**Hand-over after the laboratory visit: benchtop recirculating chiller**

The customer equips teaching and process laboratories. They cool condensers and jacketed glass vessels with tap water and want to stop. They need a chiller with its own open bath under a lid, which pumps cold liquid through the glassware and back.

**Volume and price:** 2,000 a year, at a middle price for laboratory equipment.

**Place**
- Bench space 270 mm wide and 600 mm deep, drain fitting included; 670 mm high under a shelf.
- Two people lift it empty: 35 kg at most.
- Rooms up to 30 °C. It must stand safely on a 10° slope.

**Cooling**
- Water or glycol mix, set anywhere from -20 to +20 °C.
- At least 800 W at +20 °C and 200 W at -20 °C.
- The bath holds at least 7 L and still cools properly with 5 L.
- A flask 120 mm across must pass through the top opening.

**Circulation**
- 5 L/min with an open loop. The glass allows 1 bar at most.
- Two connections for tube of 10 mm outside diameter, joined and freed by hand with 50 N at most.
- Emptied without lifting, through a hose of 10 mm bore.

**Power:** 115 V, 60 Hz, through a standard detachable lead (IEC C14 inlet), 700 W at most.

**Safety**
- If the refrigerant is flammable, 150 g at most.
- No 12 mm test finger through any vent.
- Overfilling, liquid draining back from the glassware, and condensate (bath at -20 °C, room at 25 °C and 60 % humidity) must stay off the electrics.

**Care:** users clean the air intake without tools. The outside is wiped with 70 % ethanol, the bath with mild detergent.

**Design reasoning**

## What the brief loads

The hardest cooling case is 800 W at +20 °C in a 30 °C room. With a 480 W compressor the condenser must reject 800 + 480 = 1,280 W. The hardest case for insulation is -20 °C in a humid room. A full bath of glycol mix weighs about 85 N (8.05 L × 1.07 kg/L × 9.81). The narrow bench space decides the layout.

## A tower, because 270 mm is narrow

| Choice | Taken | Alternative | Why it loses |
|---|---|---|---|
| Layout | bath above machinery | bath beside compressor | 270 - 145 for the compressor - 40 for foam leaves 85 mm of bath; the flask needs 120 |
| Cold exchanger | coil in the bath | plate exchanger in the pump line | with the pump off, still water could freeze in its plates |
| Pump | below the bath | above the bath | it would have to prime itself each time |
| Expansion | capillary | thermostatic valve | it feeds the coil better over the range, but can hold the pressures apart after a stop, which asks for a stronger start |

From the bottom: feet, a 2.5 mm base, a machinery bay 297 mm high, a shelf, the insulated tank and the deck. Most of the electrics stand above the shelf in front of the tank, with a partition between.

## A bath that takes a flask and an overfill

The tank is 170 × 260 mm inside and 198 deep. A standpipe ends 8 mm below the rim: 441 cm² × 19 cm = 8.38 L, less about 0.33 L for coil, hoses and pipe, gives 8.05 L. Surplus runs down the standpipe and leaves by a hose tail at the rear; under the base it would end on the bench and could run to the floor. Its hose passes behind the fan and above the compressor and falls 21 mm on the way, in bends of 30 mm radius; it kinks under 26. Another 1.5 m of hose, from the tail to a sink or can, belongs in the box but isn't among the pieces yet.

The coil is 8 mm stainless tube in seven turns round the walls. About 5.1 m × 25.1 mm of girth gives 0.128 m². At an assumed 500 W/m²K, 800 W needs 12.5 K between bath and refrigerant. Its top lies 98 mm above the floor; 5 L stands at about 119 mm.

The mouth is 138 mm wide and 135 mm long between its turned-down lips. The lid rests loose.

Foam 20 mm thick surrounds the tank. A soft gasket between rim and deck is squeezed from 8 to 5.3 mm.

## Liquid that finds the pump by itself

The pump's axis lies 95 mm below the tank floor, so it floods. Its outlet leaves the top of the chamber and the delivery line never dips, so air escapes. Its fittings have an 8 mm bore: 5 L/min runs at 1.7 m/s. The 24 V pump gives 0.8 bar at most with water; 0.9 would be too much for the glass once the bath holds glycol. A tee leads to the drain valve at the rear. Closed-cell foam of 13 mm covers the cold hoses and the pump head.

## Heat out, past a narrow front

Propane (R290) suits a small sealed circuit. The condenser has 100 fins of 50 × 250 mm, about 2.3 m², on ten copper hairpins. A 150 mm fan draws air through grille, filter and fins, then blows it over the compressor and out at sides and rear. I estimate 180 m³/h, which carries about 58 W/K; at two-thirds effectiveness that is 39 W/K. So 1,280 W needs 33 K, and the refrigerant condenses near 63 °C in a 30 °C room. A foam baffle and the shroud's flanges keep hot air from returning to the fins.

A pressure switch opens at 26 bar, about 72 °C. The expanded hairpins, 6.75 mm bore and 0.765 mm wall, see 2.9 MPa × 6.75 / 1.53 = 13 MPa at 29 bar.

The capillary is 1.4 m of 1.1 mm bore, wound round the drier. At -20 °C the coil boils less, so a 0.09 L accumulator keeps liquid from the compressor. The compressor stands on rubber, and the suction line takes a long loop so that it can follow.

Below the shelf the compressor's supply is switched only by sealed devices, its own start relay and its overload protector. The maker must confirm that these last two can't ignite leaked propane. A solid state relay feeds it without a spark. Breaker and pump rocker stand above the shelf.

## Sheet, tube and a few mouldings

At 2,000 a year, folded sheet needs no large press tools. Mouldings are kept for pieces whose shape sheet can't give.

| Pieces | Material | Process and what it asks |
|---|---|---|
| Base, side and rear panels, grille | steel DC01 | turret punch, brake (the base stays flat), powder coat; one slot size, nuts clear of bends |
| Fascia, switch box | steel DC01 | laser, brake, powder coat; reliefs at flange ends |
| Shelf, partition, end plates, shroud | galvanised DX51D | punch or laser, brake |
| Deck, mouth frame, tank sheets | stainless 304 | laser, brake, weld; 10 mm radius in the tank's corners |
| Nipples, spigots, overflow tail, coil bosses | stainless 304 | turned; stock drill sizes |
| Coil | stainless 304 | tube bender; one radius |
| Hairpins, refrigerant lines | copper | tube bender, brazed; laps of about 10 mm |
| Fins | aluminium 1050 | stamped with collars |
| Lid, handle | PP | injection moulded; draft, even walls |
| Port plate | ABS | injection moulded; cored bosses |
| Surround, control panel, keys | ABS V0 | injection moulded; draft |
| Jacket | rigid foam | foamed in a mould; draft |
| Filter, gasket, baffle | soft foam | die cut; 12 mm thick at most |

Bought: compressor, fan, pump, drier, accumulator, switches, 24 V supply, relay, probe, display, push-in elbows, drain valve, hoses and laggings.

## Brazing without burning the foam

1. Press nuts and studs into the sheets. Build the condenser; screw it and the compressor to the base; braze on lines, drier, pressure switch and capillary.
2. Weld the tank, fit the coil, and set both in the jacket on the shelf.
3. Turn this unit over and braze sleeve, tail pipe and accumulator to the coil's long legs, so that heat rises away from the foam.
4. Lower it on to the chassis, braze the last two joints, leak-test and charge.
5. Fit pump, hoses, partition, electrics, rear panel and laggings.
6. Fit fascia and side panels, then the deck with its ports. The riser hose is clipped through the mouth.
7. Fill, test and drain; fit grille, filter and lid.

## Check against the brief

- **Size:** met. 237 mm wide over the deck screws, 522 deep over the drain valve, 601 high over the elbows.
- **Mass:** about 29 kg estimated; to be weighed.
- **Slope:** met against tipping; a full bath then reaches the deck's gasket, which is to be tested. The feet stand 89 mm from the middle, so the centre of mass could lie 89 / tan 10° = 505 mm up; the cabinet is 540 high with its compressor at the bottom. Not sliding takes a friction of tan 10° = 0.18; the rubber feet are to be tried on a wet bench.
- **800 W, 200 W, 30 °C room:** to be tested, with neighbours (270 - 230) / 2 = 20 mm from the side vents.
- **Bath:** met, 8.05 L; 5 L covers the coil by about 21 mm.
- **Flask:** met, 135 mm at the narrowest.
- **5 L/min:** to be tested; the pump is rated at 6, but its low pressure leaves less to drive the flow. The drop through hoses, fittings and glassware must first be set against its curve; if it falls short, a pump with more flow is needed.
- **1 bar:** not shown yet. By ratings, with glycol and a blocked return: 0.8 × 1.07 + 0.06 for the bath's level = 0.92 bar at bench height. A pump of 0.9 bar would give 0.9 × 1.07 + 0.06 = 1.02 bar. So the maker must guarantee at most 0.87 bar with water at the supply's highest voltage, or a relief valve goes in.
- **Tube by hand:** to be tested; such elbows usually take about 35 N.
- **Drain:** met for the bath; the valve's tail fits 10 mm bore. A little liquid stays in the lower half of the pump chamber.
- **Power:** met by ratings, 480 + 30 + 50 = 560 W plus losses in supply and relay; the chiller is rated at 600 W, 115 V, through a C14 inlet.
- **Refrigerant:** about 100 g expected; to be settled at charging.
- **Vents:** met, slots 4 mm wide.
- **Dry electrics:** to be tested. The bare elbows, drain valve, deck and single-wall lid will sweat at -20 °C; the port plate is dished to catch drips. Others can fall from the deck's rear rim on the mains plug, so the inlet needs a hood. The standpipe's flow must be worked out against fast pouring and draining back.
- **Intake:** met. The grille is held by two magnets and the filter lifts out.
- **Cleaning:** stainless bath, coated or stainless outer sheets and a PP lid suit it; the ABS pieces are to be wipe-tested.
- **Price:** not costed; bought units and tools are to be priced, and the buyer asked for a target.

Still open: there is no level switch, so the user must look under the lid; a float switch must be added to stop the pump before it runs dry. In a 30 °C room at full load, a clogged filter can use up the 72 - 63 = 9 K that are left and trip the pressure switch, which is reset by hand behind the panels. More air or fin area must widen that margin.

The hose on the overflow's tail must lead downhill. If the user leaves it off, the surplus ends on the bench and can run to the floor, where someone may slip. To prevent this, the hose must leave the works clipped to the tail, and the buyer has yet to say where it can drain.

design.py (build123d, millimetres) builds the pieces and their assembly, and ends with product, the parts list, where each made piece names the folder of its shop programs. Its other words: bodies: what moves as one, the first standing still; joins: how the copies of a body hold; joints: a tree, each at 0 in the pose drawn; after: joints that move first; holds_by: the pair that keeps a setting, or hand, or load; loose: taken away before the rest moves; stops: copies that meet at the end of a range; loops: pins that close a linkage; followers: pushed along until they touch; springs: their two ends; cables: drawn only; order: each copy with the way it comes from, and how far; show: about six seconds of the product at work; pushed: stays until it is moved on; in_place: wound, tied or threaded where it sits; yearly: how many are made in a year; spec: the ratings, loads, sizes and flows of such a product; turn: leaves its place by turning. Part 1 of 3:

FILE: design.py
"""Benchtop recirculating chiller, 8 L. Cabinet sheets and pipes have their origin on the floor, under the middle of the front."""
import math
from itertools import pairwise

from build123d import *


UP, DOWN, LEFT, RIGHT, FORE, AFT = (0, 0, 1), (0, 0, -1), (-1, 0, 0), (1, 0, 0), (0, -1, 0), (0, 1, 0)
PLAN, SIDE, FRONT = Plane.XY, Plane.YZ, Plane.XZ
CUT, KEEP, BOTH = Mode.SUBTRACT, Mode.INTERSECT, (-1, 1)


def at(point, way=UP, x=None):
    """A place whose z axis points that way."""
    return Plane(point, x_dir=x, z_dir=way).location


# Cabinet
HALF, DEPTH, HEIGHT = 115, 445, 540
SKIN, CHASSIS, BASE_T, PARTITION_T = 1, 1.2, 2.5, 2  # sheet thicknesses
EDGE = 0.2  # the break that brushing the blanks gives the cut edges which a hand meets
CLINCH = {3: (4.2, 6.3, 1.5), 4: (5.4, 7.9, 2), 5: (6.4, 8.7, 2)}  # self-clinching nuts: hole, body, height
FOOT_D, FOOT_H, FOOT_SEAT, FOOT_IN = 25, 14, 3.4, 25
FLOOR = FOOT_H + BASE_T
POST_X, POST_DEPTH, PANEL_TOP = 95, 17, 537
POST_LAP = 20  # the posts' flange behind the fascia
REAR_HALF, REAR_LAP, UNDER_LAP = 103, 27, 13
SLOT_W, SLOT_L, SLOT_ROW = 4, 30, 36
SIDE_VENTS, GRILLE_VENTS = (7, SLOT_ROW, 40, 8), (8.3, SLOT_ROW, 19, 7)  # pitches and counts
REAR_VENTS = (7, SLOT_ROW, 23, 5)
SIDE_VENT_Z, GRILLE_VENT_Z, REAR_VENT_Z = 182, 158, 126
GRILLE_HALF, GRILLE_TOP, NOTCH_W, NOTCH_H, NOTCH_R = 94, 335, 87, 14, 5
GRILLE_DEPTH, GRILLE_RETURN, GRILLE_TILT, TAB_Y, TAB_H = 14, 7, 12, (5, 11), 5.5
FILTER_T, FILTER_Z = 12, (FLOOR + SKIN, 316)
FILTER = 2 * (GRILLE_HALF - SKIN) - 1, FILTER_Z[1] - FILTER_Z[0], 4
FINGER_D, FINGER_Y = 14, 20 - FILTER[1] / 2  # the hole that it is drawn by
LIP_Y, CREASE_Z = 15, (496, 511)
SWITCH_Y, SWITCH_Z, SWITCH_W, SWITCH_H, RECESS_X = 62, 428, 44, 140, 101
BREAKER_Z, ROCKER_Z, BLANK_Z = 463, 401, 377
BREAKER_NOSE, BREAKER_DEPTH, LEVER_PIVOT, LEVER_THROW = (35, 45), 69, (0, 1, 65), 60
ROCKER_CUT, ROCKER_TILT, INLET_CUT = (27.2, 11), 10, (27.5, 32)
SHELF_Z, SHELF_HALF, SHELF_RIM = 313.5, 112, 20
SHELF_TOP = SHELF_Z + CHASSIS
PARTITION_HALF, PARTITION_Y, BRACKET_X, RAIL_H = 109, 90, 26, 7.5

# Toggle in each pole of the bought breaker, from the lever's axle
AXLE_D, CRANK, CRANK_EYE, PAST_CENTRE, LINK, LINK_D, CARRIER_D, CARRIER_L = 3, 8, 2.2, 15, 16, 1.5, 7.7, 13
TOGGLE_SPRING, TOGGLE_FITTED = (0.9, 7, 5.5, 17, 5.4), 12  # wire, outside, active coils, free length, N/mm
CRANK_PIN = Vector(0, 0, -CRANK).rotate(Axis.X, -PAST_CENTRE)
LINK_LEAN = math.degrees(math.asin(-CRANK_PIN.Y / LINK))
CARRIER_Z = CRANK_PIN.Z - LINK * math.cos(math.radians(LINK_LEAN))
TOGGLE_SEAT = CARRIER_Z - CARRIER_L - TOGGLE_FITTED

# Plunger and see-saw blade in the bought rocker switch
ROCKER_PIVOT, ROCKER_PIN, ROCKER_STEM, PLUNGER_D, PLUNGER_BORE = (0, 0, 1), 1.6, (6, 4.8, 9.5), 3.4, 3.5
BLADE, BLADE_TILT, FULCRUM, FULCRUM_D = (13, 5, 0.6), 10, 13, 3  # the fulcrum lies so far behind the pivot
ROCKER_SPRING, ROCKER_FITTED = (0.5, 3.2, 7, 8, 4.6), 6  # as for the toggle
PLUNGER_REACH = (FULCRUM * math.cos(math.radians(BLADE_TILT)) - PLUNGER_D / 2) / math.cos(math.radians(ROCKER_TILT + BLADE_TILT))

# Deck
OVERHANG, DECK_RIM, DECK_SKIRT, DECK_SCREW_Y = 5, 20, 26, 26
DECK_PLAY = 0.3  # a side, over the coated panels
MOUTH_Y = 221
MOUTH, MOUTH_FRAME, LID = (138, 139, 35, 8), (168, 169, 50, 16), (152, 153, 42, 11)  # width, length, front and rear radius
LID_EDGE, LID_CROWN, LID_WALL = 6, 9, 2.5
HANDLE_L, HANDLE_H, HANDLE_W, HANDLE_T = 82, 27, 16, 4.5
PORT_X, PORT_Y, PLATE_BOSS = 32, 354, 4
G12, G12_PITCH = 20.96, 1.814  # G1/2 pipe thread, ISO 228
PORT_HOLE, NIPPLE_THREAD = 21.5, 26
DOUBLER, DOUBLER_T, SEAL_T, SQUEEZE = (130, 44, 6), 2, 2.4, 0.4
NIPPLE_L, NIPPLE_HEX, NIPPLE_FLANGE, NIPPLE_IN, WASHER_T, NUT_H = 29, 27, 6, 10, 2, 5
ELBOW_AXIS, ELBOW_REACH, TUBE_D, TUBE_IN, RELEASE = 36, 29, 10, 20, 1.5  # push-in socket for 10 mm tube
VALVE_BALL, VALVE_END, VALVE_H, VALVE_GRIP = 14, 11, 30, 30  # drain valve: ball, its middle to the seal, top and length of the handle

# Controller
SURROUND_Z, SURROUND_W, SURROUND_H, SURROUND_ARC, SURROUND_T = 429.5, 141, 115, 200, 7
SURROUND_WALL, SURROUND_FILLET = 2, 1  # inside corners take half the wall
PANEL_DROP, PANEL_TILT, PANEL_UP, PANEL_T, PANEL_CHAMFER = 5.5, 6, 44, 2, 0.5
WINDOW, WINDOW_Y = (66, 45), 11
KEY_D, KEY_Y, KEY_PITCH, KEY_TRAVEL, KEY_Z = 11.5, -25.5, 14.5, 0.25, (-3.8, 0)
KEYS = [(k * KEY_PITCH, KEY_Y) for k in range(-2, 3)]
OVERLAY, OVERLAY_T = [(-61, 43, 2), (-61, -32.5, 3), (0, -52, 180), (61, -32.5, 3), (61, 43, 2)], 0.2  # corners: x, y, radius
BOARD, BOARD_R, BOARD_T, BOARD_HOLE = (104, 80), 3, 1.6, 2.7
BOARD_GAP, SWITCH_TALL, STEM, KEY_FLANGE = 9.5, 7.3, 2.4, 13.4
BOARD_POSTS = [(s * x, y) for x, y in ((46, 30), (22, -35)) for s in BOTH]
SURROUND_POSTS = [(s * 18, t * 52.4) for s in BOTH for t in BOTH]
PLUGS = {"supply": (-46, -22), "relay": (-46, 17), "probe": (43.5, -12)}  # on the board
PLUG_PITCH = {"supply": 3.96, "relay": 2.5, "probe": 2}  # JST VH, XH and PH: each lead fits only its own header
PILOT, HANDLE_PILOT = 1.7, 8  # for 2.2 tapping screws

# Tank and liquid circuit
TANK_W, TANK_L, TANK_H, TANK_Y, TANK_R = 170, 260, 198, 252, 10  # 8 L to the overflow
JACKET, GASKET_T, GASKET_LAP = 20, 8, (7, -1)
TANK_Z = SHELF_TOP + JACKET + SKIN
SUCTION, DELIVERY, PROBE = (-36, 350), (PORT_X, PORT_Y), (0, 343)
COIL_OUT = (54, 295)
COIL_IN, OVERFLOW = (54, 170), (-25, 145)
OVERFLOW_H = TANK_H - 8
COIL_D, COIL_WALL, COIL_R, COIL_PITCH, COIL_TURNS, COIL_GAP, COIL_Z, COIL_LEG = 8, 0.7, 20, 11, 7, 10, 364, 230  # the long legs, which keep the torch from the foam
HOSE_D, HOSE_BORE, HOSE_R, BARB_L, BORE, STEM_D = 16, 10, 45, 22, 8, 12  # such hose kinks under a radius of 26
PUMP_X, PUMP_Y, PUMP_Z, PUMP_RISE, SPIGOT_L = -66, 255, 241, 18, 45  # the outlet leaves the top of the chamber, which so vents itself
PUMP_HEAD, TEE_TURN, DRAIN_X = 56, 35, -11
HOSE_LAG, LEG_LAG, LINE_LAG = 13, 9, 6  # walls of the closed-cell laggings

# Refrigerant circuit, behind the vents
FIN_HALF, FIN_Y, FIN_T, FIN_PITCH, ROWS, ROW = 80, 55, 0.15, 1.6, 10, 25
CONDENSER_Z, SHROUD_Y, SHROUD_PLAY = (FLOOR + SHELF_Z) / 2, 100, 1
ROW_Z = [CONDENSER_Z + (k - (ROWS - 1) / 2) * ROW for k in range(ROWS)]
BAFFLE, BAFFLE_T = [(2 * (HALF - SKIN), SHELF_Z - FLOOR, 2), (2 * FIN_HALF - 2, ROWS * ROW - 2, 2)], 12  # outline and window
HAIRPIN_D, HAIRPIN_WALL, EXPANDED = 8, 0.8, (8.28, 6.75)  # as laced; outside and bore once a bullet is driven through
LINE_D, LINE_WALL, LINE_R, SUCTION_D, LAP = 6.5, 0.7, 13, 9.5, 10
SOCKET_X, LINE_X = 87, 103
FAN, FAN_T, FAN_BORE, FAN_PITCH, GUARD_T = 150, 50, 144, 132, 2
COMPRESSOR_Y, POT, MOUNT_H, MOUNT_PITCH = 320, (145, 185, 165), 14, (120, 165)
SUCTION_R, TAIL_Z, LOOP_X, LOOP_Y = 2 * SUCTION_D, 208, -94, 428
DISCHARGE_STUB, SUCTION_STUB = (SOCKET_X, 300, 120), (LOOP_X + 2 * SUCTION_R, 402, 120)
P_CLIP_D, P_CLIP_AXIS, P_CLIP_SCREW, P_CLIP_LEGS = 20, 12.3, 17.5, 1.7
LOW_Z = FLOOR + P_CLIP_AXIS  # of what is clipped to the base
DRIER_X, DRIER_Y, DRIER_D, DRIER_L, DRIER_PORT = 95, 136, 16, 110, 25
CAPILLARY_D, CAPILLARY_PITCH, CAPILLARY_TURNS = 2, 2.6, 19.5
CAPILLARY_R = (DRIER_D + CAPILLARY_D) / 2
ACCUMULATOR_XY, ACCUMULATOR_Z, ACCUMULATOR_D, ACCUMULATOR_L = (68, 207), 52, 35, 134

# Places of units
SURROUND_AT = at((0, 0, SURROUND_Z), FORE, RIGHT)
LEAN = Location((0, -PANEL_DROP, 0), (-PANEL_TILT, 0, 0))
PANEL_AT = SURROUND_AT * LEAN
LID_AT = Pos(0, MOUTH_Y, HEIGHT + SKIN)
BREAKER_AT = at((BRACKET_X + RAIL_H, SWITCH_Y, BREAKER_Z), RIGHT, AFT)
BOARD_AT = PANEL_AT * Pos(Z=-BOARD_GAP) * Rot(Y=180)
ROCKER_AT = at((RECESS_X, SWITCH_Y, ROCKER_Z), RIGHT, FORE)
TOGGLES = [Pos(LEVER_PIVOT) * Pos(s * BREAKER_NOSE[0] / 4, 0) for s in BOTH]  # in the breaker
STEM_AT = Pos(ROCKER_PIVOT) * Rot(Y=180 - ROCKER_TILT)  # in the rocker switch
BLADE_AT = Pos(ROCKER_PIVOT) * Pos(Z=-FULCRUM) * Rot(Y=BLADE_TILT)  # in the rocker switch
INLET_AT = at((55, DEPTH + SKIN, 372), AFT, LEFT)
SUPPLY_AT = at((-24, PARTITION_Y, 470), FORE, DOWN)
RELAY_AT = at((-30, PARTITION_Y, 360), FORE, LEFT)
STRIP_AT = at((38, PARTITION_Y, 360), FORE, RIGHT)
CUTOUT_AT = at((LINE_X, 130, ROW_Z[-1]), LEFT, UP)  # on the discharge line
DRIER_AT = at((DRIER_X, DRIER_Y, LOW_Z), AFT, UP)
PRESSURE_AT = Pos(DRIER_X, DRIER_Y + DRIER_PORT, LOW_Z + LAP)
ACCUMULATOR_AT = Pos(*ACCUMULATOR_XY, ACCUMULATOR_Z)
P_CLIPS = Location((DRIER_X, 195, FLOOR), 180), Location((42, ACCUMULATOR_XY[1], FLOOR), -90)  # capillary, suction line
GROMMETS = Pos(28, 45, SHELF_Z), Pos(-20, 45, SHELF_Z)  # mains, low voltage
PARTITION_GROMMET = at((92, PARTITION_Y + PARTITION_T, 350), FORE)
FAN_AT = at((0, SHROUD_Y + SKIN, CONDENSER_Z), AFT, RIGHT)
COMPRESSOR_AT = Pos(0, COMPRESSOR_Y, FLOOR + MOUNT_H)
PUMP_AT = Pos(PUMP_X, PUMP_Y, PUMP_Z)
TEE_AT, KNEE_AT = Location((*SUCTION, PUMP_Z), -TEE_TURN), Pos(*DELIVERY, PUMP_Z + PUMP_RISE)
PORTS = [Pos(s * PORT_X, PORT_Y, HEIGHT - SKIN - DOUBLER_T) for s in (1, -1)]  # outlet, inlet
DRAIN_AT = at((DRAIN_X, DEPTH - DOUBLER_T, PUMP_Z), AFT, RIGHT)
TAIL_AT = DRAIN_AT * Pos(2 * PORT_X, 0)  # the overflow's, in the doubler's second hole
VALVE_AT = Pos(DRAIN_AT.position + (0, NIPPLE_L + VALVE_END, 0))
ELBOWS = [port * Pos(Z=NIPPLE_L - NIPPLE_IN) for port in PORTS]
PORT_WASHERS = [*(port * Pos(Z=DOUBLER_T + SKIN + PLATE_BOSS) for port in PORTS), DRAIN_AT * Pos(Z=DOUBLER_T + SKIN)]
DOUBLERS = [place * Pos(PORT_X, 0) for place in (PORTS[1], DRAIN_AT)]
CABLE_CLIPS = [at((x, y, SHELF_Z), DOWN, RIGHT) for x, y in ((28, 125), (-62, 125), (5, 200))]  # mains, pump, probe
EARTH_TABS = {"Deck-1": at((40, 40, HEIGHT - SKIN), DOWN), "Left panel-1": at((SKIN - HALF, 30, 345), RIGHT), "Fascia-1": at((40, SKIN, 352), AFT),
              "Right panel-1": at((HALF - SKIN, 45, 340), LEFT), "Rear panel-1": at((20, DEPTH, 372), FORE), "Base-1": Pos(20, 170, FLOOR)}
FLIP = Pos(Z=2 * CONDENSER_Z) * Rot(Y=180)  # turns the right end plate into the left one

# Seats of screw heads and studs
FEET = [at((s * 89, y, FOOT_H), DOWN) for s in BOTH for y in (FOOT_IN, DEPTH - FOOT_IN)]
DECK_SCREWS = [at((s * (HALF + DECK_PLAY + SKIN), y, 524), (s, 0, 0)) for s in BOTH for y in (DECK_SCREW_Y, DEPTH - DECK_SCREW_Y)]
REAR_SCREWS = [at((s * 96, DEPTH + SKIN, z), AFT) for s in BOTH for z in (60, 260, 460)]
UNDER_SCREWS = [at((s * 106, y, FOOT_H - SKIN), DOWN) for s in BOTH for y in (70, DEPTH / 2, DEPTH - 70)]
FASCIA_SCREWS = [at((s * 82, LIP_Y, z), FORE) for s in BOTH for z in (326, 529)]  # behind the grille and the deck's rim
TRAY_SCREWS = [at((s * 60, DEPTH + SKIN, SHELF_Z + 12), AFT) for s in BOTH]
SILL_SCREWS = [at((s * 55, DEPTH - 10, FOOT_H), DOWN) for s in BOTH]
CONDENSER_SCREWS = [at((s * 90, y, FOOT_H), DOWN) for s in BOTH for y in (50, 82)]
SHELF_SCREWS = [at((s * 90, y, SHELF_TOP)) for s in BOTH for y in (50, 82)]
SHROUD_SCREWS = [at((s * 90, SHROUD_Y + SKIN, CONDENSER_Z + t * 100), AFT) for s in BOTH for t in BOTH]
FAN_HOLES = [(s * FAN_PITCH / 2, t * FAN_PITCH / 2) for s in BOTH for t in BOTH]
FAN_SCREWS = [FAN_AT * at((x, y, z), way) for z, way in ((-SKIN, DOWN), (FAN_T + GUARD_T, UP)) for x, y in FAN_HOLES]
MAGNETS = [at((s * 62, LIP_Y, SHELF_Z + 12), FORE) for s in BOTH]
RAIL_SCREWS = [BREAKER_AT * Pos(s * 11, 0, 1 - RAIL_H) for s in BOTH]
RELAY_SCREWS = [RELAY_AT * Pos(s * 23.8, 0, 3) for s in BOTH]
STRIP_SCREWS = [STRIP_AT * Pos(s * 29.5, 0, 3) for s in BOTH]
SUPPLY_HOLES = [(s * 37, t * 31) for s in BOTH for t in BOTH]
SUPPLY_SCREWS = [SUPPLY_AT * at((x, y, -PARTITION_T), DOWN) for x, y in SUPPLY_HOLES]
P_CLIP_SCREWS = [clip * Pos(P_CLIP_SCREW, 0, P_CLIP_LEGS) for clip in P_CLIPS]
MOUNTS = [(s * MOUNT_PITCH[0] / 2, t * MOUNT_PITCH[1] / 2) for s in BOTH for t in BOTH]
COMPRESSOR_STUDS = [Pos(x, COMPRESSOR_Y + y, FOOT_H) for x, y in MOUNTS]
PUMP_HOLES = [(s * 30, y) for s in BOTH for y in (-70, -30)]
PUMP_STUDS = [at((PUMP_X + x, PUMP_Y + y, SHELF_TOP), DOWN) for x, y in PUMP_HOLES]
PARTITION_STUDS = [Pos(x, PARTITION_Y - 13, SHELF_Z) for x in (-73, 73)]
EARTH_STUDS = [Pos(58, y, SHELF_Z) for y in (58, 45, 32)]
EARTH_TAGS = [stud * Pos(Z=CHASSIS + 0.5) for stud in EARTH_STUDS]
HANDLE_FEET = [(s * (HANDLE_L - HANDLE_T) / 2, 0) for s in BOTH]

# Self-clinching nuts: their piece, thread, the screws' seats and the stack from there to the nut
NUT_ROWS = [("Base-1", 5, FEET, BASE_T), ("Base-1", 4, UNDER_SCREWS, SKIN + BASE_T), ("Rear panel-1", 4, SILL_SCREWS, BASE_T + SKIN),
            ("Shelf-1", 4, MAGNETS + TRAY_SCREWS, SKIN + CHASSIS), ("Base-1", 5, P_CLIP_SCREWS, P_CLIP_LEGS + BASE_T),
            ("Partition-1", 4, RAIL_SCREWS, 1 + PARTITION_T), ("Partition-1", 4, RELAY_SCREWS + STRIP_SCREWS, 3 + PARTITION_T),
            *((piece, d, [seat for seat in seats if seat.position.X * side > 0], stack)
              for side, panel, plate in ((1, "Right panel-1", "End plate-1"), (-1, "Left panel-1", "End plate-2"))
              for piece, d, seats, stack in ((panel, 4, FASCIA_SCREWS + REAR_SCREWS, 2 * SKIN), (panel, 3, DECK_SCREWS, 2 * SKIN + DECK_PLAY),
                                             (plate, 4, SHELF_SCREWS, 2 * CHASSIS), (plate, 4, CONDENSER_SCREWS, BASE_T + CHASSIS), (plate, 4, SHROUD_SCREWS, SKIN + CHASSIS)))]
NUTS = {size: [(piece, seat * at((0, 0, -stack), DOWN)) for piece, d, seats, stack in NUT_ROWS if d == size for seat in seats] for size in CLINCH}


def coil_path():
    """Level at the sides and the rear, it climbs one pitch across the front."""
    x, front, rear = TANK_W / 2 - COIL_GAP, TANK_Y - TANK_L / 2 + COIL_GAP, TANK_Y + TANK_L / 2 - COIL_GAP
    turns = [(s * x, y, COIL_Z + k * COIL_PITCH) for k in range(COIL_TURNS) for s, y in ((-1, front if k else COIL_IN[1]), (-1, rear), (1, rear), (1, front))][:-1]
    return [(*COIL_IN, COIL_LEG), (*COIL_IN, COIL_Z), *turns, (*COIL_OUT, turns[-1][2]), (*COIL_OUT, COIL_LEG)]


def capillary_path():
    """It turns back at the drier's tip, is wound round the drier and rises to the coil. The square round the winding moves on a quarter of the pitch at each corner."""
    r, (x, y), tip = CAPILLARY_R, COIL_IN, DRIER_Y + DRIER_L
    square, quarters = [(r, -r), (-r, -r), (-r, r), (r, r)], round(4 * CAPILLARY_TURNS)
    turns = [(DRIER_X + square[k % 4][0], y + (quarters - 0.5 - k) * CAPILLARY_PITCH / 4, LOW_Z + square[k % 4][1]) for k in range(quarters)]
    back = LOW_Z + 2 * r * math.cos(math.radians(30))
    return [(DRIER_X, tip - LAP, LOW_Z), (DRIER_X, tip + 14, LOW_Z), (DRIER_X + r, tip + 14, back), (DRIER_X + r, y + CAPILLARY_TURNS * CAPILLARY_PITCH, back), *turns,
            (DRIER_X - r, y, LOW_Z + 20), (x, y, LOW_Z + 80), (x, y, COIL_LEG + LAP)]


# Bent tubes: corners, diameter, wall, bend radius
REAR_ROW_Y, LAP_X = FIN_Y + ROW / 2, SOCKET_X - LAP
EVAPORATOR = coil_path(), COIL_D, COIL_WALL, COIL_R
CAPILLARY = capillary_path(), CAPILLARY_D, 0.45, CAPILLARY_R - 0.1  # a round coil; 1.4 m of bore 1.1 pass 12 kg/h
HAIRPIN = [(x, s * ROW / 2, 0) for x, s in ((SOCKET_X, -1), (-97, -1), (-97, 1), (SOCKET_X, 1))], HAIRPIN_D, HAIRPIN_WALL, ROW / 2
RETURN_BEND = [(x, 0, s * ROW / 2) for x, s in ((-LAP, -1), (16, -1), (16, 1), (-LAP, 1))], LINE_D, LINE_WALL, ROW / 2
DISCHARGE_LINE = [(LAP_X, *DISCHARGE_STUB[1:]), (LINE_X, *DISCHARGE_STUB[1:]), (LINE_X, 250, DISCHARGE_STUB[2]), (LINE_X, 250, ROW_Z[-1]),
                  (LINE_X, REAR_ROW_Y, ROW_Z[-1]), (LAP_X, REAR_ROW_Y, ROW_Z[-1])], LINE_D, LINE_WALL, LINE_R
LIQUID_LINE = [(LAP_X, REAR_ROW_Y, ROW_Z[0]), (LINE_X, REAR_ROW_Y, ROW_Z[0]), (LINE_X, SHROUD_Y, ROW_Z[0]),
               (DRIER_X, DRIER_Y - 14, LOW_Z), (DRIER_X, DRIER_Y + LAP, LOW_Z)], LINE_D, LINE_WALL, LINE_R
TAIL_PIPE = [(*COIL_OUT, COIL_LEG + LAP), (*COIL_OUT, TAIL_Z), (*ACCUMULATOR_XY, TAIL_Z), (*ACCUMULATOR_XY, ACCUMULATOR_Z + ACCUMULATOR_L - LAP)], SUCTION_D, LINE_WALL, SUCTION_R
SUCTION_LOOP = [(*ACCUMULATOR_XY, LOW_Z), (LOOP_X, ACCUMULATOR_XY[1], LOW_Z),  # long, so that the compressor can shake
                *((x, y, SUCTION_STUB[2]) for x, y in ((LOOP_X, 360), (LOOP_X, LOOP_Y), (SUCTION_STUB[0], LOOP_Y)))]
SUCTION_LINE = [(*ACCUMULATOR_XY, ACCUMULATOR_Z + LAP), *SUCTION_LOOP, tuple(Vector(SUCTION_STUB) - (0, LAP))], *TAIL_PIPE[1:]

SPIGOT_TIP, PORT_BARB = TANK_Z - SPIGOT_L, HEIGHT - SKIN - DOUBLER_T - NIPPLE_FLANGE - 2
OUTLET_Z, TEE_ARMS = PUMP_Z + PUMP_RISE, [tuple((TEE_AT * Pos(Y=s * 9)).position) for s in BOTH]
TEE_CORNERS = [(x, SUCTION[1] + (x - SUCTION[0]) / math.tan(math.radians(TEE_TURN)), PUMP_Z) for x in (PUMP_X, DRAIN_X)]
DOWN_HOSE = [(*SUCTION, SPIGOT_TIP + 20), (*SUCTION, PUMP_Z + 9)]
SUCTION_HOSE = [TEE_ARMS[0], TEE_CORNERS[0], (PUMP_X, PUMP_Y + 16, PUMP_Z)]
DRAIN_HOSE = [TEE_ARMS[1], TEE_CORNERS[1], (DRAIN_X, DEPTH - DOUBLER_T - NIPPLE_FLANGE - 2, PUMP_Z)]
DELIVERY_HOSE = [(PUMP_X + 30, PUMP_Y, OUTLET_Z), (PORT_X, PUMP_Y, OUTLET_Z), (PORT_X, PORT_Y - 9, OUTLET_Z)]
UP_HOSE = [(*DELIVERY, OUTLET_Z + 9), (*DELIVERY, SPIGOT_TIP + 20)]
RISER_HOSE = [(*DELIVERY, TANK_Z + 4), (*DELIVERY, PORT_BARB)]
RETURN_HOSE = [(-PORT_X, PORT_Y, PORT_BARB), (-PORT_X, PORT_Y, 455), (-48, 315, 385), (-60, 225, 350)]
OVERFLOW_HOSE = [(*OVERFLOW, SPIGOT_TIP + 20), (*OVERFLOW, 262), (OVERFLOW[0], 205, 258), (84, 205, 252), (84, 345, 245),  # it falls all the way
                 *(tuple((TAIL_AT * Pos(Z=z)).position) for z in (-43, -NIPPLE_FLANGE - 2))]


def clip_at(end, inward, screw):
    """A clip 7.5 from a hose's end, with its screw on the given side."""
    way = (Vector(inward) - end).normalized()
    return at(Vector(end) + way * 7.5, way, screw)


PUMP_CLIPS = [clip_at(*end, screw) for hose, screw in ((DOWN_HOSE, RIGHT), (SUCTION_HOSE, DOWN), (DRAIN_HOSE, DOWN), (DELIVERY_HOSE, DOWN), (UP_HOSE, RIGHT))
              for end in (hose[:2], hose[:-3:-1])]
TANK_CLIPS = [clip_at(*RISER_HOSE, RIGHT), clip_at(*RETURN_HOSE[:2], LEFT), clip_at(*RISER_HOSE[::-1], LEFT), clip_at(*OVERFLOW_HOSE[:2], AFT), clip_at(*OVERFLOW_HOSE[:-3:-1], UP)]


# ---------------------------------------------------------------- features that many pieces share
def block(x, y, z, mode=Mode.ADD):
    """A box between two values on each axis; a single number is a half width."""
    x, y, z = [(-v, v) if isinstance(v, (int, float)) else sorted(v) for v in (x, y, z)]
    with Locations((x[0], y[0], z[0])):
        Box(x[1] - x[0], y[1] - y[0], z[1] - z[0], align=Align.MIN, mode=mode)


def rod(d, z0, z1, places=(Location(),), mode=Mode.ADD):
    """A cylinder along the z axis of each place."""
    with Locations(*places), Locations((0, 0, (z0 + z1) / 2)):
        Cylinder(d / 2, abs(z1 - z0), mode=mode)


def holes(seats, d, depth=4):
    rod(d, -depth, 0, seats, CUT)


def nut_holes(piece):
    for d, nuts in NUTS.items():
        for host, place in nuts:
            if host == piece:
                holes([place], CLINCH[d][0], BASE_T)


def hexagon(flats, z0, z1):
    """A hexagon with chamfered corners."""
    with BuildPart() as bar:
        with BuildSketch(PLAN.offset(z0)):
            RegularPolygon(flats / 2, 6, major_radius=False)
        extrude(amount=z1 - z0)
        r, c = flats / 2 - 0.1, flats / 17
        add(turned((0, z0), (r, z0), (1.2 * r, z0 + c), (1.2 * r, z1 - c), (r, z1), (0, z1)), mode=KEEP)
    return bar.part


def turned(*profile):
    """A round body from its (radius, z) profile."""
    with BuildPart() as body:
        with BuildSketch(FRONT):
            Polygon(*profile, align=None)
        revolve(axis=Axis.Z)
    return body.part


def barb(tip, way):
    """Profile of a single-bead barb for hose of bore 10, from its tip; way is the sense of z toward its root."""
    return [(r, tip + way * s) for r, s in ((5, 0), (6, 4), (6, 5), (5.25, 7), (5.25, BARB_L))]


def strip(plane, path, span, t=SKIN, r=None):
    """Sheet that lies to the left of a path and is bent at each corner; span: its two edges on the third axis."""
    r, points = r or t, [Vector(p) for p in path]
    lefts = [(b - a).normalized().rotate(Axis.Z, 90) for a, b in pairwise(points)]
    sides = list(zip(lefts[:1] + lefts, lefts + lefts[-1:]))
    backs = [p + (a + b) * (t / (1 + a.dot(b))) for p, (a, b) in zip(points, sides)]
    start, end = sorted(v * sum(plane.z_dir) for v in span)
    with BuildPart() as sheet:
        with BuildSketch(plane.offset(start)) as section:
            Polygon(*points, *backs[::-1], align=None)
            for p, q, (a, b) in list(zip(points, backs, sides))[1:-1]:
                outer, inner = (p, q) if a.cross(b).Z > 0 else (q, p)
                fillet(section.vertices().sort_by_distance(outer)[0], r + t)
                fillet(section.vertices().sort_by_distance(inner)[0], r)
        extrude(amount=end - start, dir=plane.z_dir)
    return sheet.part


def pipe(corners, d, wall, radius):
    """A tube through the corners, bent at each to the same radius; solid if it has no wall."""
    points = [Vector(p) for p in corners]
    with BuildPart() as tube:
        with BuildLine():
            last = points[0]
            for a, b, c in zip(points, points[1:], points[2:]):
                into, out = (b - a).normalized(), (c - b).normalized()
                back = radius * math.tan(math.radians(into.get_angle(out) / 2))
                if (b - into * back - last).length > 1e-6:
                    Line(last, b - into * back)
                last = b + out * back
                TangentArc(b - into * back, last, tangent=into)
            Line(last, points[-1])
        with BuildSketch(Plane(points[0], z_dir=points[1] - points[0])):
            Circle(d / 2)
            if wall:
                Circle(d / 2 - wall, mode=CUT)
        sweep()
    return tube.part


def break_edges(sheet, edge, t=SKIN):
    """A chamfer, swept along each edge where a face of the sheet meets a cut side, which is t wide."""
    if not edge:
        return
    sides, wedges = sheet.faces().filter_by(lambda face: 2 * face.area < t * face.outer_wire().length), []
    skins = {rim: face for face in sheet.faces() - sides for rim in face.edges()}
    for side in sides:
        for rim in side.edges().filter_by(lambda rim: rim in skins):
            p = rim @ 0
            a, b = (face.normal_at(p) * edge / 2 for face in (side, skins[rim]))
            wedges.append(Solid.sweep(Face(Wire.make_polygon([p + a - 3 * b, p + a + b, p + b - 3 * a])), rim))
    add(wedges, mode=CUT)


def vents(plane, middle, grid, edge):
    """A field of upright slots through the sheet behind a plane, their outer edges broken."""
    with BuildPart() as slot:
        with BuildSketch(PLAN.offset(-edge)):
            SlotOverall(SLOT_L, SLOT_W, rotation=90)
        extrude(amount=-2 * SKIN)
        extrude(slot.faces().sort_by(Axis.Z)[-1], amount=SKIN, taper=-45 if edge else 0)
    return [plane * Pos(middle) * place * slot.part for place in GridLocations(*grid)]


def d_shape(width, length, front, rear, inset=0):
    """The outline of lid and mouth: wide corners in front, tight ones behind."""
    with BuildSketch() as outline:
        Rectangle(width - 2 * inset, length - 2 * inset)
        fillet(outline.vertices().group_by(Axis.Y)[-1], max(rear - inset, 3))
        fillet(outline.vertices().group_by(Axis.Y)[0], front - inset)
    return outline.sketch


def barrel(inset):
    """The outline of the surround: straight sides, arched top and bottom."""
    with BuildSketch() as outline:
        Rectangle(SURROUND_W - 2 * inset, 2 * SURROUND_H)
        for s in BOTH:
            with Locations((0, s * (SURROUND_ARC - SURROUND_H / 2))):
                Circle(SURROUND_ARC - inset, mode=KEEP)
        fillet(outline.vertices(), max(10 - inset, 2))
    return outline.sketch


def drafted(outline, z0, z1, taper=1):
    """An outline at z0, drawn to z1 with draft."""
    with BuildPart() as body:
        with BuildSketch(PLAN.offset(z0)):
            add(outline)
        extrude(amount=z1 - z0, taper=taper)
    return body.part


# ---------------------------------------------------------------- cabinet
def make_base(edge=EDGE):
    tilt = math.radians(GRILLE_TILT)
    slot = TAB_Y[0] - 0.9, (TAB_Y[1] + BASE_T * math.sin(tilt)) / math.cos(tilt)  # longer than a tilted tab, which so never jams
    with BuildPart() as base:
        block(HALF - 2, (0, DEPTH), (FOOT_H, FLOOR))
        for s in BOTH:
            block((s * (GRILLE_HALF - 2.2), s * (GRILLE_HALF + 0.8)), slot, (FOOT_H, FLOOR), CUT)
        break_edges(base, edge, BASE_T)
        nut_holes("Base-1")
        holes(CONDENSER_SCREWS + SILL_SCREWS, 4.5)
        rod(6, 0, BASE_T, COMPRESSOR_STUDS, CUT)
    return base.part


def make_right_panel(edge=EDGE, window=True):
    y = POST_DEPTH - SKIN
    with BuildPart() as panel:
        add(strip(PLAN, [(POST_X - POST_LAP, y), (POST_X, y), (POST_X, 0), (HALF, 0), (HALF, DEPTH), (HALF - REAR_LAP, DEPTH)], (FLOOR + 0.5, PANEL_TOP)))
        add(strip(FRONT, [(HALF - UNDER_LAP, FOOT_H - SKIN), (HALF, FOOT_H - SKIN), (HALF, FLOOR + 5)], (2 * SKIN, DEPTH - 2 * SKIN)))
        if window:
            with BuildSketch(SIDE.offset(HALF)), Locations((SWITCH_Y, SWITCH_Z)):
                RectangleRounded(SWITCH_W, SWITCH_H, 8)
            extrude(amount=-SKIN, mode=CUT)
        break_edges(panel, edge)
        holes(UNDER_SCREWS[3:], 4.5)
        nut_holes("Right panel-1")
        add(vents(SIDE.offset(HALF), (DEPTH / 2, SIDE_VENT_Z), SIDE_VENTS, edge), mode=CUT)
    return panel.part


def make_left_panel(edge=EDGE):
    return mirror(make_right_panel(edge, window=False), SIDE)


def make_switch_box():
    y0, y1, z0, z1 = SWITCH_Y - SWITCH_W / 2 - 3, SWITCH_Y + SWITCH_W / 2 + 3, SWITCH_Z - SWITCH_H / 2 - 5, SWITCH_Z + SWITCH_H / 2 + 5
    x = HALF - SKIN
    with BuildPart() as box:
        add(strip(PLAN, [(x, y0 - 13), (x, y0), (RECESS_X, y0), (RECESS_X, y1), (x, y1), (x, y1 + 13)], (z0 + SKIN, z1 - SKIN)))
        add(strip(FRONT, [(x - 0.5, z0), (RECESS_X, z0), (RECESS_X, z1), (x - 0.5, z1)], (y0 + SKIN, y1 - SKIN)))
        with BuildSketch(SIDE.offset(RECESS_X)):
            with Locations((SWITCH_Y, BREAKER_Z)):
                Rectangle(BREAKER_NOSE[0] + 1.5, BREAKER_NOSE[1] + 1.5)
            with Locations((SWITCH_Y, ROCKER_Z)):
                Rectangle(*ROCKER_CUT)
            with Locations((SWITCH_Y, BLANK_Z)):
                add(d_sub(0))
                with GridLocations(25, 1, 2, 1):
                    Circle(1.1)
        extrude(amount=-SKIN, mode=CUT)
    return box.part


def d_sub(grow):
    """The cut-out of a 9-pin D-sub socket."""
    with BuildSketch() as outline:
        Trapezoid(19 + 2 * grow, 9.5 + 2 * grow, 80, rotation=180)
        fillet(outline.vertices(), 2.5)
    return outline.sketch


def make_rear_panel(edge=EDGE):
    y = DEPTH + SKIN
    with BuildPart() as panel:
        block(REAR_HALF, (DEPTH, y), (FLOOR + 4, PANEL_TOP))
        add(strip(SIDE, [(DEPTH - 18, FLOOR), (y, FLOOR), (y, FLOOR + 10)], (-75, 75)))
        break_edges(panel, edge)
        holes(REAR_SCREWS + TRAY_SCREWS, 4.5)
        nut_holes("Rear panel-1")
        rod(PORT_HOLE, 0, DOUBLER_T + SKIN, [DRAIN_AT, TAIL_AT], CUT)
        with Locations(INLET_AT):
            block(INLET_CUT[0] / 2, INLET_CUT[1] / 2, 2, CUT)
        add(vents(Plane((0, y, 0), LEFT, AFT), (0, REAR_VENT_Z), REAR_VENTS, edge), mode=CUT)
    return panel.part


def make_grille(edge=EDGE):
    x, d = GRILLE_HALF, GRILLE_DEPTH
    with BuildPart() as grille:
        add(strip(PLAN, [(GRILLE_RETURN - x, d), (-x, d), (-x, 0), (x, 0), (x, d), (x - GRILLE_RETURN, d)], (FLOOR + 2 * SKIN, GRILLE_TOP)))
        add(strip(SIDE, [(0, FLOOR + 5), (0, FLOOR), (d - 3, FLOOR)], (2 * SKIN - x, x - 2 * SKIN)))
        for s in BOTH:
            block((s * x, s * (x - SKIN)), TAB_Y, (FLOOR - TAB_H, FLOOR + 5))
        with BuildSketch(FRONT), Locations((0, GRILLE_TOP)):
            RectangleRounded(NOTCH_W, 2 * NOTCH_H, NOTCH_R)
        extrude(amount=-SKIN, mode=CUT)
        break_edges(grille, edge)
        add(vents(FRONT, (0, GRILLE_VENT_Z), GRILLE_VENTS, edge), mode=CUT)
    return grille.part


def make_filter():  # open-cell polyurethane
    with BuildPart() as pad:
        with BuildSketch():
            RectangleRounded(*FILTER)
            with Locations((0, FINGER_Y)):
                Circle(FINGER_D / 2, mode=CUT)
        extrude(amount=FILTER_T)
    return pad.part


def make_fascia():
    low, x = GRILLE_TOP + 1, GRILLE_HALF
    with BuildPart() as fascia:
        add(strip(SIDE, [(LIP_Y, PANEL_TOP), (LIP_Y, CREASE_Z[1]), (0, CREASE_Z[0]), (0, low), (LIP_Y, low), (LIP_Y, SHELF_Z)], (-x, x)))
        for s in BOTH:
            block((s * (x - 2 * SKIN), s * x), (0, SKIN), (low + 3, CREASE_Z[0] - 3), CUT)  # bend reliefs
        add(strip(PLAN, [(-x, GRILLE_DEPTH), (-x, 0), (x, 0), (x, GRILLE_DEPTH)], (low + 4, CREASE_Z[0] - 4)))
        holes(FASCIA_SCREWS + MAGNETS, 4.5)
        with BuildSketch(PLAN.offset(low)), Locations((0, (LIP_Y + SKIN) / 2)), GridLocations(28, 1, 3, 1):  # the buzzer sounds through these
            SlotOverall(24, 5)
        extrude(amount=SKIN, mode=CUT)
        with BuildSketch(Plane(SURROUND_AT)):
            add(barrel(4.5))
            with Locations((0, 1.25)):
                Rectangle(SURROUND_W, 96.5, mode=KEEP)
            with Locations(*SURROUND_POSTS):
                Circle(1.3)
        extrude(amount=-SKIN, mode=CUT)
    return fascia.part


def make_shelf():
    y, top, x, lip = LIP_Y + SKIN, SHELF_Z + SHELF_RIM, SHELF_HALF, POST_X - POST_LAP - 2
    with BuildPart() as shelf:
        add(strip(SIDE, [(y, top), (y, SHELF_Z), (DEPTH, SHELF_Z), (DEPTH, top)], (-lip, lip), CHASSIS))
        add(strip(FRONT, [(-x, top - 8), (-x, SHELF_Z), (x, SHELF_Z), (x, top - 8)], (POST_DEPTH + 6, DEPTH - 10), CHASSIS))
        nut_holes("Shelf-1")
        holes(SHELF_SCREWS, 4.5)
        rod(4, 0, CHASSIS, [*PUMP_STUDS, *PARTITION_STUDS, *EARTH_STUDS], CUT)
        rod(20, 0, CHASSIS, [*GROMMETS, *(Pos(*p, SHELF_Z) for p in (SUCTION, DELIVERY, PROBE, COIL_IN, COIL_OUT))], CUT)
        rod(STEM_D + 2, 0, CHASSIS, [Pos(*OVERFLOW, SHELF_Z)], CUT)
    return shelf.part


def make_partition():  # shuts the electrics off from the tank and spreads the relay's heat
    x, y, t, low = BRACKET_X, PARTITION_Y + PARTITION_T, PARTITION_T, BREAKER_Z - 35
    with BuildPart() as partition:
        add(strip(SIDE, [(y - 24, SHELF_TOP), (y, SHELF_TOP), (y, low - 8)], (-80, 80), t))
        block(PARTITION_HALF, (PARTITION_Y, y), (SHELF_TOP + 4 * t, low - 8))
        block((-PARTITION_HALF, x - 2 * t), (PARTITION_Y, y), (low - 8, 525))
        add(strip(PLAN, [(x, SWITCH_Y - 22), (x, y), (0, y)], (low, BREAKER_Z + 35), t))
        nut_holes("Partition-1")
        holes(SUPPLY_SCREWS, 3.4)
        rod(4.5, 0, 5, PARTITION_STUDS, CUT)
        rod(20, 0, t, [PARTITION_GROMMET], CUT)
    return partition.part


# ---------------------------------------------------------------- deck
def make_deck(edge=EDGE):
    x, y0, y1, r = HALF + DECK_PLAY + SKIN, -OVERHANG, DEPTH + OVERHANG, 2
    rim, skirt, bend = HEIGHT - DECK_RIM, HEIGHT - DECK_SKIRT, r + SKIN
    with BuildPart() as deck:
        add(strip(FRONT, [(x, skirt), (x, HEIGHT), (-x, HEIGHT), (-x, skirt)], (y0 + bend, y1 - bend), r=r))
        add(strip(SIDE, [(y1, rim), (y1, HEIGHT), (y0, HEIGHT), (y0, rim)], (bend - x, x - bend), r=r))
        for y, s in ((y0, 1), (y1, -1)):
            block(x, (y, y + s * SKIN), (rim, HEIGHT - bend))  # the flanges meet at the corners
            for side in BOTH:
                block((side * x, side * (x - SKIN)), (y + s * (SKIN + 0.2), y + s * bend), (skirt, HEIGHT - bend))
            with BuildSketch(SIDE):
                Polygon((y + s * SKIN, rim), (y + s * SKIN, skirt), (y + s * (OVERHANG + DECK_SCREW_Y), skirt), align=None)
            extrude(amount=x, both=True, mode=CUT)
        with BuildSketch(PLAN.offset(HEIGHT)), Locations((0, MOUTH_Y)):
            add(d_shape(*MOUTH, -0.5))
        extrude(amount=-SKIN, mode=CUT)
        break_edges(deck, edge)
        holes(DECK_SCREWS, 3.4)
        rod(PORT_HOLE, 0, DOUBLER_T + SKIN, PORTS, CUT)
    return deck.part


def make_doubler():  # spreads a knock on a port over the thin sheet
    with BuildPart() as doubler:
        with BuildSketch():
            RectangleRounded(*DOUBLER)
            with GridLocations(2 * PORT_X, 1, 2, 1):
                Circle(PORT_HOLE / 2, mode=CUT)
        extrude(amount=DOUBLER_T)
    return doubler.part

def make_mouth_frame(edge=EDGE):
    y, drop = MOUTH[1] / 2, -14
    with BuildPart() as frame:
        with BuildSketch():
            add(d_shape(*MOUTH_FRAME))
            add(d_shape(*MOUTH), mode=CUT)
        extrude(amount=SKIN)
        add(strip(SIDE, [(y + 5, SKIN), (y - 2 * SKIN, SKIN), (y - 2 * SKIN, drop)], (-59, 59)))
        add(strip(SIDE, [(2 * SKIN - y, drop), (2 * SKIN - y, SKIN), (-y - 5, SKIN)], (-28, 28)))
        fillet(frame.edges().filter_by(Axis.Y).group_by(Axis.Z)[0], 6)
        break_edges(frame, edge)
    return frame.part


def crown(drop):
    """The lid's low roof, lowered by drop."""
    with BuildPart() as roof:
        with BuildSketch(PLAN.offset(LID_EDGE - drop)):
            add(d_shape(*LID, 2.8))
        with BuildSketch(PLAN.offset(LID_CROWN - drop)):
            add(d_shape(HANDLE_L + 8, HANDLE_W + 10, 8, 4))
        loft(ruled=True)
    return roof.part


def make_lid():
    with BuildPart() as lid:
        add(drafted(d_shape(*LID), 0, LID_EDGE, 3))
        fillet(lid.edges().group_by(Axis.Z)[-1], 2)
        add(crown(0))
        add(drafted(d_shape(*LID, LID_WALL), 0, LID_EDGE - LID_WALL, 2), mode=CUT)
        add(crown(LID_WALL), mode=CUT)
        add(drafted(d_shape(*LID, 9.6), 5, -5, 0.6) - drafted(d_shape(*LID, 11.4), 5, -5, -0.6))  # this rib enters the mouth
        with BuildPart(mode=CUT):  # an arrow shows which way round it lies
            with BuildSketch(PLAN.offset(LID_EDGE)):
                Polygon((-10, -55), (10, -55), (0, -36), align=None)
            extrude(amount=LID_CROWN)
            add(crown(0.4), mode=CUT)
        rod(2.5, 0, LID_CROWN, [Pos(p) for p in HANDLE_FEET], CUT)
    return lid.part


def make_handle():
    with BuildPart() as handle:
        with BuildSketch(FRONT):
            RectangleRounded(HANDLE_L, 2 * HANDLE_H, 12)
            RectangleRounded(HANDLE_L - 2 * HANDLE_T, 2 * (HANDLE_H - HANDLE_T + 0.5), 8, mode=CUT)
        extrude(amount=HANDLE_W / 2, taper=1, both=True)
        ends = handle.edges().group_by(Axis.Y)
        fillet(ends[0] + ends[-1], 1.2)
        with BuildSketch(FRONT), Locations((0, HANDLE_H - 0.5)):  # raised pad on the grip
            Trapezoid(50, 2, 20)
        extrude(amount=HANDLE_W / 2 - 2, taper=1, both=True)
        block(HANDLE_L, HANDLE_W, (-2 * HANDLE_H, 0), CUT)
        rod(PILOT, 0, HANDLE_PILOT, [Pos(p) for p in HANDLE_FEET], CUT)
    return handle.part


def plate_outline(inset):
    with BuildSketch() as outline:
        Polygon((-PORT_X - 3, -3), (PORT_X + 3, -3), (0, 43), align=None)
        offset(amount=28 - inset)
    return outline.sketch


def make_port_plate():
    ports = [Pos(s * PORT_X, 0) for s in BOTH]
    with BuildPart() as plate:
        add(drafted(plate_outline(0), 0, PLATE_BOSS, 3))
        add(drafted(plate_outline(4), PLATE_BOSS, 2, 3), mode=CUT)
        fillet(plate.edges().group_by(Axis.Z)[-1], 1.6)
        with Locations(*ports):
            add(turned((0, 1), (19.5, 1), (19, 3), (17.5, PLATE_BOSS), (0, PLATE_BOSS)))
            add(turned((0, 0), (PORT_HOLE / 2 + 0.1, 0), (PORT_HOLE / 2, PLATE_BOSS), (0, PLATE_BOSS)), mode=CUT)
            add(turned((12.8, 0), (16.6, 0), (16.4, 2), (13, 2)), mode=CUT)  # cored from below
        with Locations((0, 60, 2)):
            CounterSinkHole(2.25, 3.5, counter_sink_angle=90)
    return plate.part


NIPPLE_TIP = -NIPPLE_FLANGE - BARB_L
NIPPLE = [*barb(NIPPLE_TIP, 1), (NIPPLE_HEX, -NIPPLE_FLANGE), (NIPPLE_HEX, 0), (G12 / 2, 0), (G12 / 2, NIPPLE_L - 1.5), (G12 / 2 - 1.5, NIPPLE_L)]
COIL_BOSS = [(7, -5), (7, 0), (14, 0), (14, 5)]
SUCTION_SPIGOT = [*barb(-SPIGOT_L, 1), (STEM_D / 2, BARB_L - SPIGOT_L), (STEM_D / 2, -17), (12, -17), (12, -SKIN), (10, -SKIN), (10, 0)]
DELIVERY_SPIGOT = [*barb(-SPIGOT_L, 1), (STEM_D / 2, BARB_L - SPIGOT_L), (STEM_D / 2, 0), (8, 0), (8, 2), *barb(2 + BARB_L, -1)[::-1]]
SLEEVE = [(COIL_D / 2, -4), (COIL_D / 2, 0), (LINE_D / 2, 0), (LINE_D / 2, 6), (LINE_D / 2 - 0.5, 6.5)]
OVERFLOW_TAIL = [*barb(NIPPLE_TIP, 1), (13, -NIPPLE_FLANGE), (13, 0), (10.5, 0), (10.5, 4), *barb(4 + BARB_L, -1)[::-1]]
STRAINER_WELL = 17, 9  # diameter, depth


def bored(outside, bore):
    return turned((bore / 2, outside[0][1]), *outside, (bore / 2, outside[-1][1]))


def make_nipple():
    with BuildPart() as nipple:
        with BuildSketch(PLAN.offset(NIPPLE_TIP)):
            RegularPolygon(NIPPLE_HEX / 2, 6, major_radius=False)
        extrude(amount=NIPPLE_L - NIPPLE_TIP)
        add(bored(NIPPLE, BORE), mode=KEEP)
    return nipple.part


# ---------------------------------------------------------------- controller
def dish(grow):
    """The room that the leaning panel and the slope above it take in the surround, grown by a wall."""
    floor, top, r = -PANEL_T - grow, PANEL_UP + 0.3 + 0.45 * grow, SURROUND_FILLET + grow
    with BuildPart() as wedge:
        with BuildSketch(SIDE) as section:
            Polygon((-70, floor), (top, floor), (top + 23.4, floor + 25), (-70, floor + 25), align=None)
            fillet(section.vertices().sort_by_distance((top, floor))[0], r)
        extrude(amount=SURROUND_W, both=True)
    with BuildPart() as room:
        add(drafted(barrel(7 - grow), SURROUND_T + 1 - 1.4 * grow, -14, 2))
        add(LEAN * wedge.part, mode=KEEP)
        bottom, walls = (room.faces().filter_by(lambda face: (face.normal_at().Z < -0.5) == low).edges() for low in (True, False))
        fillet([edge for edge in bottom if edge in walls], r)
    return room.part


def surround_opening():
    """What the cavity forms inside the rim: the dish and the window in its floor."""
    with BuildSketch() as window:
        add(barrel(12))
        with Locations((0, -24)):
            Rectangle(SURROUND_W, 118, mode=KEEP)
    return dish(0) + (drafted(window.sketch, SURROUND_T, -14, 1) & dish(SURROUND_WALL))


def make_surround():
    posts, ceiling = [Pos(p) for p in SURROUND_POSTS], SURROUND_T - SURROUND_WALL
    with BuildPart() as surround:
        add(drafted(barrel(0), 0, SURROUND_T, 10))
        fillet(surround.edges().group_by(Axis.Z)[-1], 3.5)
        add(drafted(barrel(SURROUND_WALL), 0, ceiling, 10), mode=CUT)
        add(dish(SURROUND_WALL))
        fillet(surround.faces().filter_by(PLAN).sort_by(Axis.Z)[-2].edges(), SURROUND_FILLET)  # both corners of the channel under the rim
        with Locations(*posts):
            add(turned((0, 0), (2.6, 0), (2.7, ceiling + 0.1), (0, ceiling + 0.1)))
        add(surround_opening(), mode=CUT)
        rod(PILOT, 0, SURROUND_T - 1, posts, CUT)
    return surround.part


def make_control_panel():
    posts = [Pos(p) for p in BOARD_POSTS]
    with BuildPart() as panel:
        with BuildSketch():
            with Locations((0, PANEL_DROP)):
                add(barrel(7.9))
            with Locations((0, PANEL_UP - 50)):
                Rectangle(SURROUND_W, 100, mode=KEEP)
        extrude(amount=-PANEL_T)
        chamfer(panel.edges().filter_by(Axis.Z, reverse=True), PANEL_CHAMFER)  # behind, it clears the fillet of the dish
        with BuildSketch():
            with Locations((0, WINDOW_Y)):
                RectangleRounded(*WINDOW, 2)
            with Locations(*KEYS):
                Circle(KEY_D / 2 + 0.3)
        extrude(amount=-PANEL_T, mode=CUT)
        with Locations(*posts):
            add(turned((0, -BOARD_GAP), (2.3, -BOARD_GAP), (2.45, -PANEL_T), (0, -PANEL_T)))
            add(turned((0, -BOARD_GAP), (PILOT / 2 + 0.05, -BOARD_GAP), (PILOT / 2 - 0.05, -PANEL_T), (0, -PANEL_T)), mode=CUT)
    return panel.part


def make_overlay():  # a self-adhesive foil that shuts the face over keys and display
    with BuildPart() as overlay:
        with BuildSketch() as outline:
            Polygon(*(corner[:2] for corner in OVERLAY), align=None)
            for x, y, r in OVERLAY:
                fillet(outline.vertices().sort_by_distance((x, y))[0], r)
        extrude(amount=OVERLAY_T)
    return overlay.part


def make_key():
    (low, top), seat = KEY_Z, SWITCH_TALL - BOARD_GAP
    with BuildPart() as key:
        add(turned((0, low), (2.3, low), (2.4, top - 1.5), (KEY_D / 2 - 1.3, top - 1.5), (KEY_D / 2 - 1.2, low),
                   (KEY_FLANGE / 2, low), (KEY_FLANGE / 2, low + 1.2), (KEY_D / 2, low + 1.2), (KEY_D / 2 - 0.08, top), (0, top)))  # the flange keeps it behind the panel
        fillet(key.edges().group_by(Axis.Z)[-1], 0.5)
        block(STEM / 2 - 0.02, STEM / 2 - 0.02, (low, seat), CUT)  # presses on the switch's square head
    return key.part


def make_board():
    """Its parts face the rear; display and switches stand on its underside"""
    with BuildPart() as board:
        with BuildSketch():
            RectangleRounded(*BOARD, BOARD_R)
            with Locations(*BOARD_POSTS):
                Circle(BOARD_HOLE / 2, mode=CUT)
        extrude(amount=BOARD_T)
    return board.part


# ---------------------------------------------------------------- tank
FLOOR_HOLES = {SUCTION: 20.2, DELIVERY: STEM_D + 0.2, PROBE: 6.4, COIL_IN: 14.2, COIL_OUT: 14.2, OVERFLOW: STEM_D + 0.2}


def tank_outline(grow):
    with BuildSketch() as outline:
        RectangleRounded(TANK_W + 2 * grow, TANK_L + 2 * grow, TANK_R + grow)
    return outline.sketch


def make_tank_wall():
    x, y = TANK_W / 2 + SKIN, TANK_L / 2 + SKIN
    return strip(PLAN, [(x, 0), (x, y), (-x, y), (-x, 0)], (0, TANK_H), r=TANK_R)


def make_tank_floor():
    with BuildPart() as floor:
        with BuildSketch():
            add(tank_outline(SKIN))
            for (x, y), d in FLOOR_HOLES.items():
                with Locations((x, y - TANK_Y)):
                    Circle(d / 2, mode=CUT)
        extrude(amount=-SKIN)
    return floor.part


def make_coil_hanger():
    reach = COIL_GAP + COIL_D / 2 + SKIN + 0.5
    return strip(SIDE, [(-reach, 8), (-reach, -SKIN), (0, -SKIN), (0, 24)], (-7.5, 7.5))


def make_coil_boss():
    return bored(COIL_BOSS, COIL_D + 0.1)


def make_suction_spigot():
    d, depth = STRAINER_WELL
    with BuildPart() as spigot:
        add(bored(SUCTION_SPIGOT, BORE))
        add(turned((0, 0), (d / 2, 0), (d / 2, -depth), (0, -depth - d / 2 * math.tan(math.radians(20)))), mode=CUT)
    return spigot.part


def make_delivery_spigot():
    return bored(DELIVERY_SPIGOT, BORE)


def make_standpipe():  # what is overfilled or drains back leaves through it by the tail at the rear
    return bored([(STEM_D / 2, -SPIGOT_L), (STEM_D / 2, OVERFLOW_H)], HOSE_BORE)


def make_overflow_tail():
    return bored(OVERFLOW_TAIL, BORE)


JACKET_H = JACKET + SKIN + TANK_H


def jacket_room():
    """The tank's room in the jacket, with the holes under its fittings."""
    with BuildPart() as room:
        add(drafted(tank_outline(SKIN), JACKET, JACKET_H, -0.55))
        for (x, y), d in FLOOR_HOLES.items():
            with Locations((x, y - TANK_Y)):
                add(turned((0, 0), (d / 2 + 5, 0), (d / 2 + 5.5, JACKET), (0, JACKET)))
    return room.part


def make_jacket():  # rigid closed-cell polyurethane
    with BuildPart() as jacket:
        add(drafted(tank_outline(SKIN + JACKET + 2), JACKET_H, 0, 0.55))
        add(jacket_room(), mode=CUT)
    return jacket.part


def make_tank_gasket():  # soft closed-cell EPDM, squeezed by a third on rim and jacket
    with BuildPart() as gasket:
        with BuildSketch():
            add(tank_outline(GASKET_LAP[0]))
            add(tank_outline(GASKET_LAP[1]), mode=CUT)
        extrude(amount=-GASKET_T)
    return gasket.part


# ---------------------------------------------------------------- refrigerant circuit
FIN_HOLES = [(s * ROW / 2, z - CONDENSER_Z) for s in BOTH for z in ROW_Z]
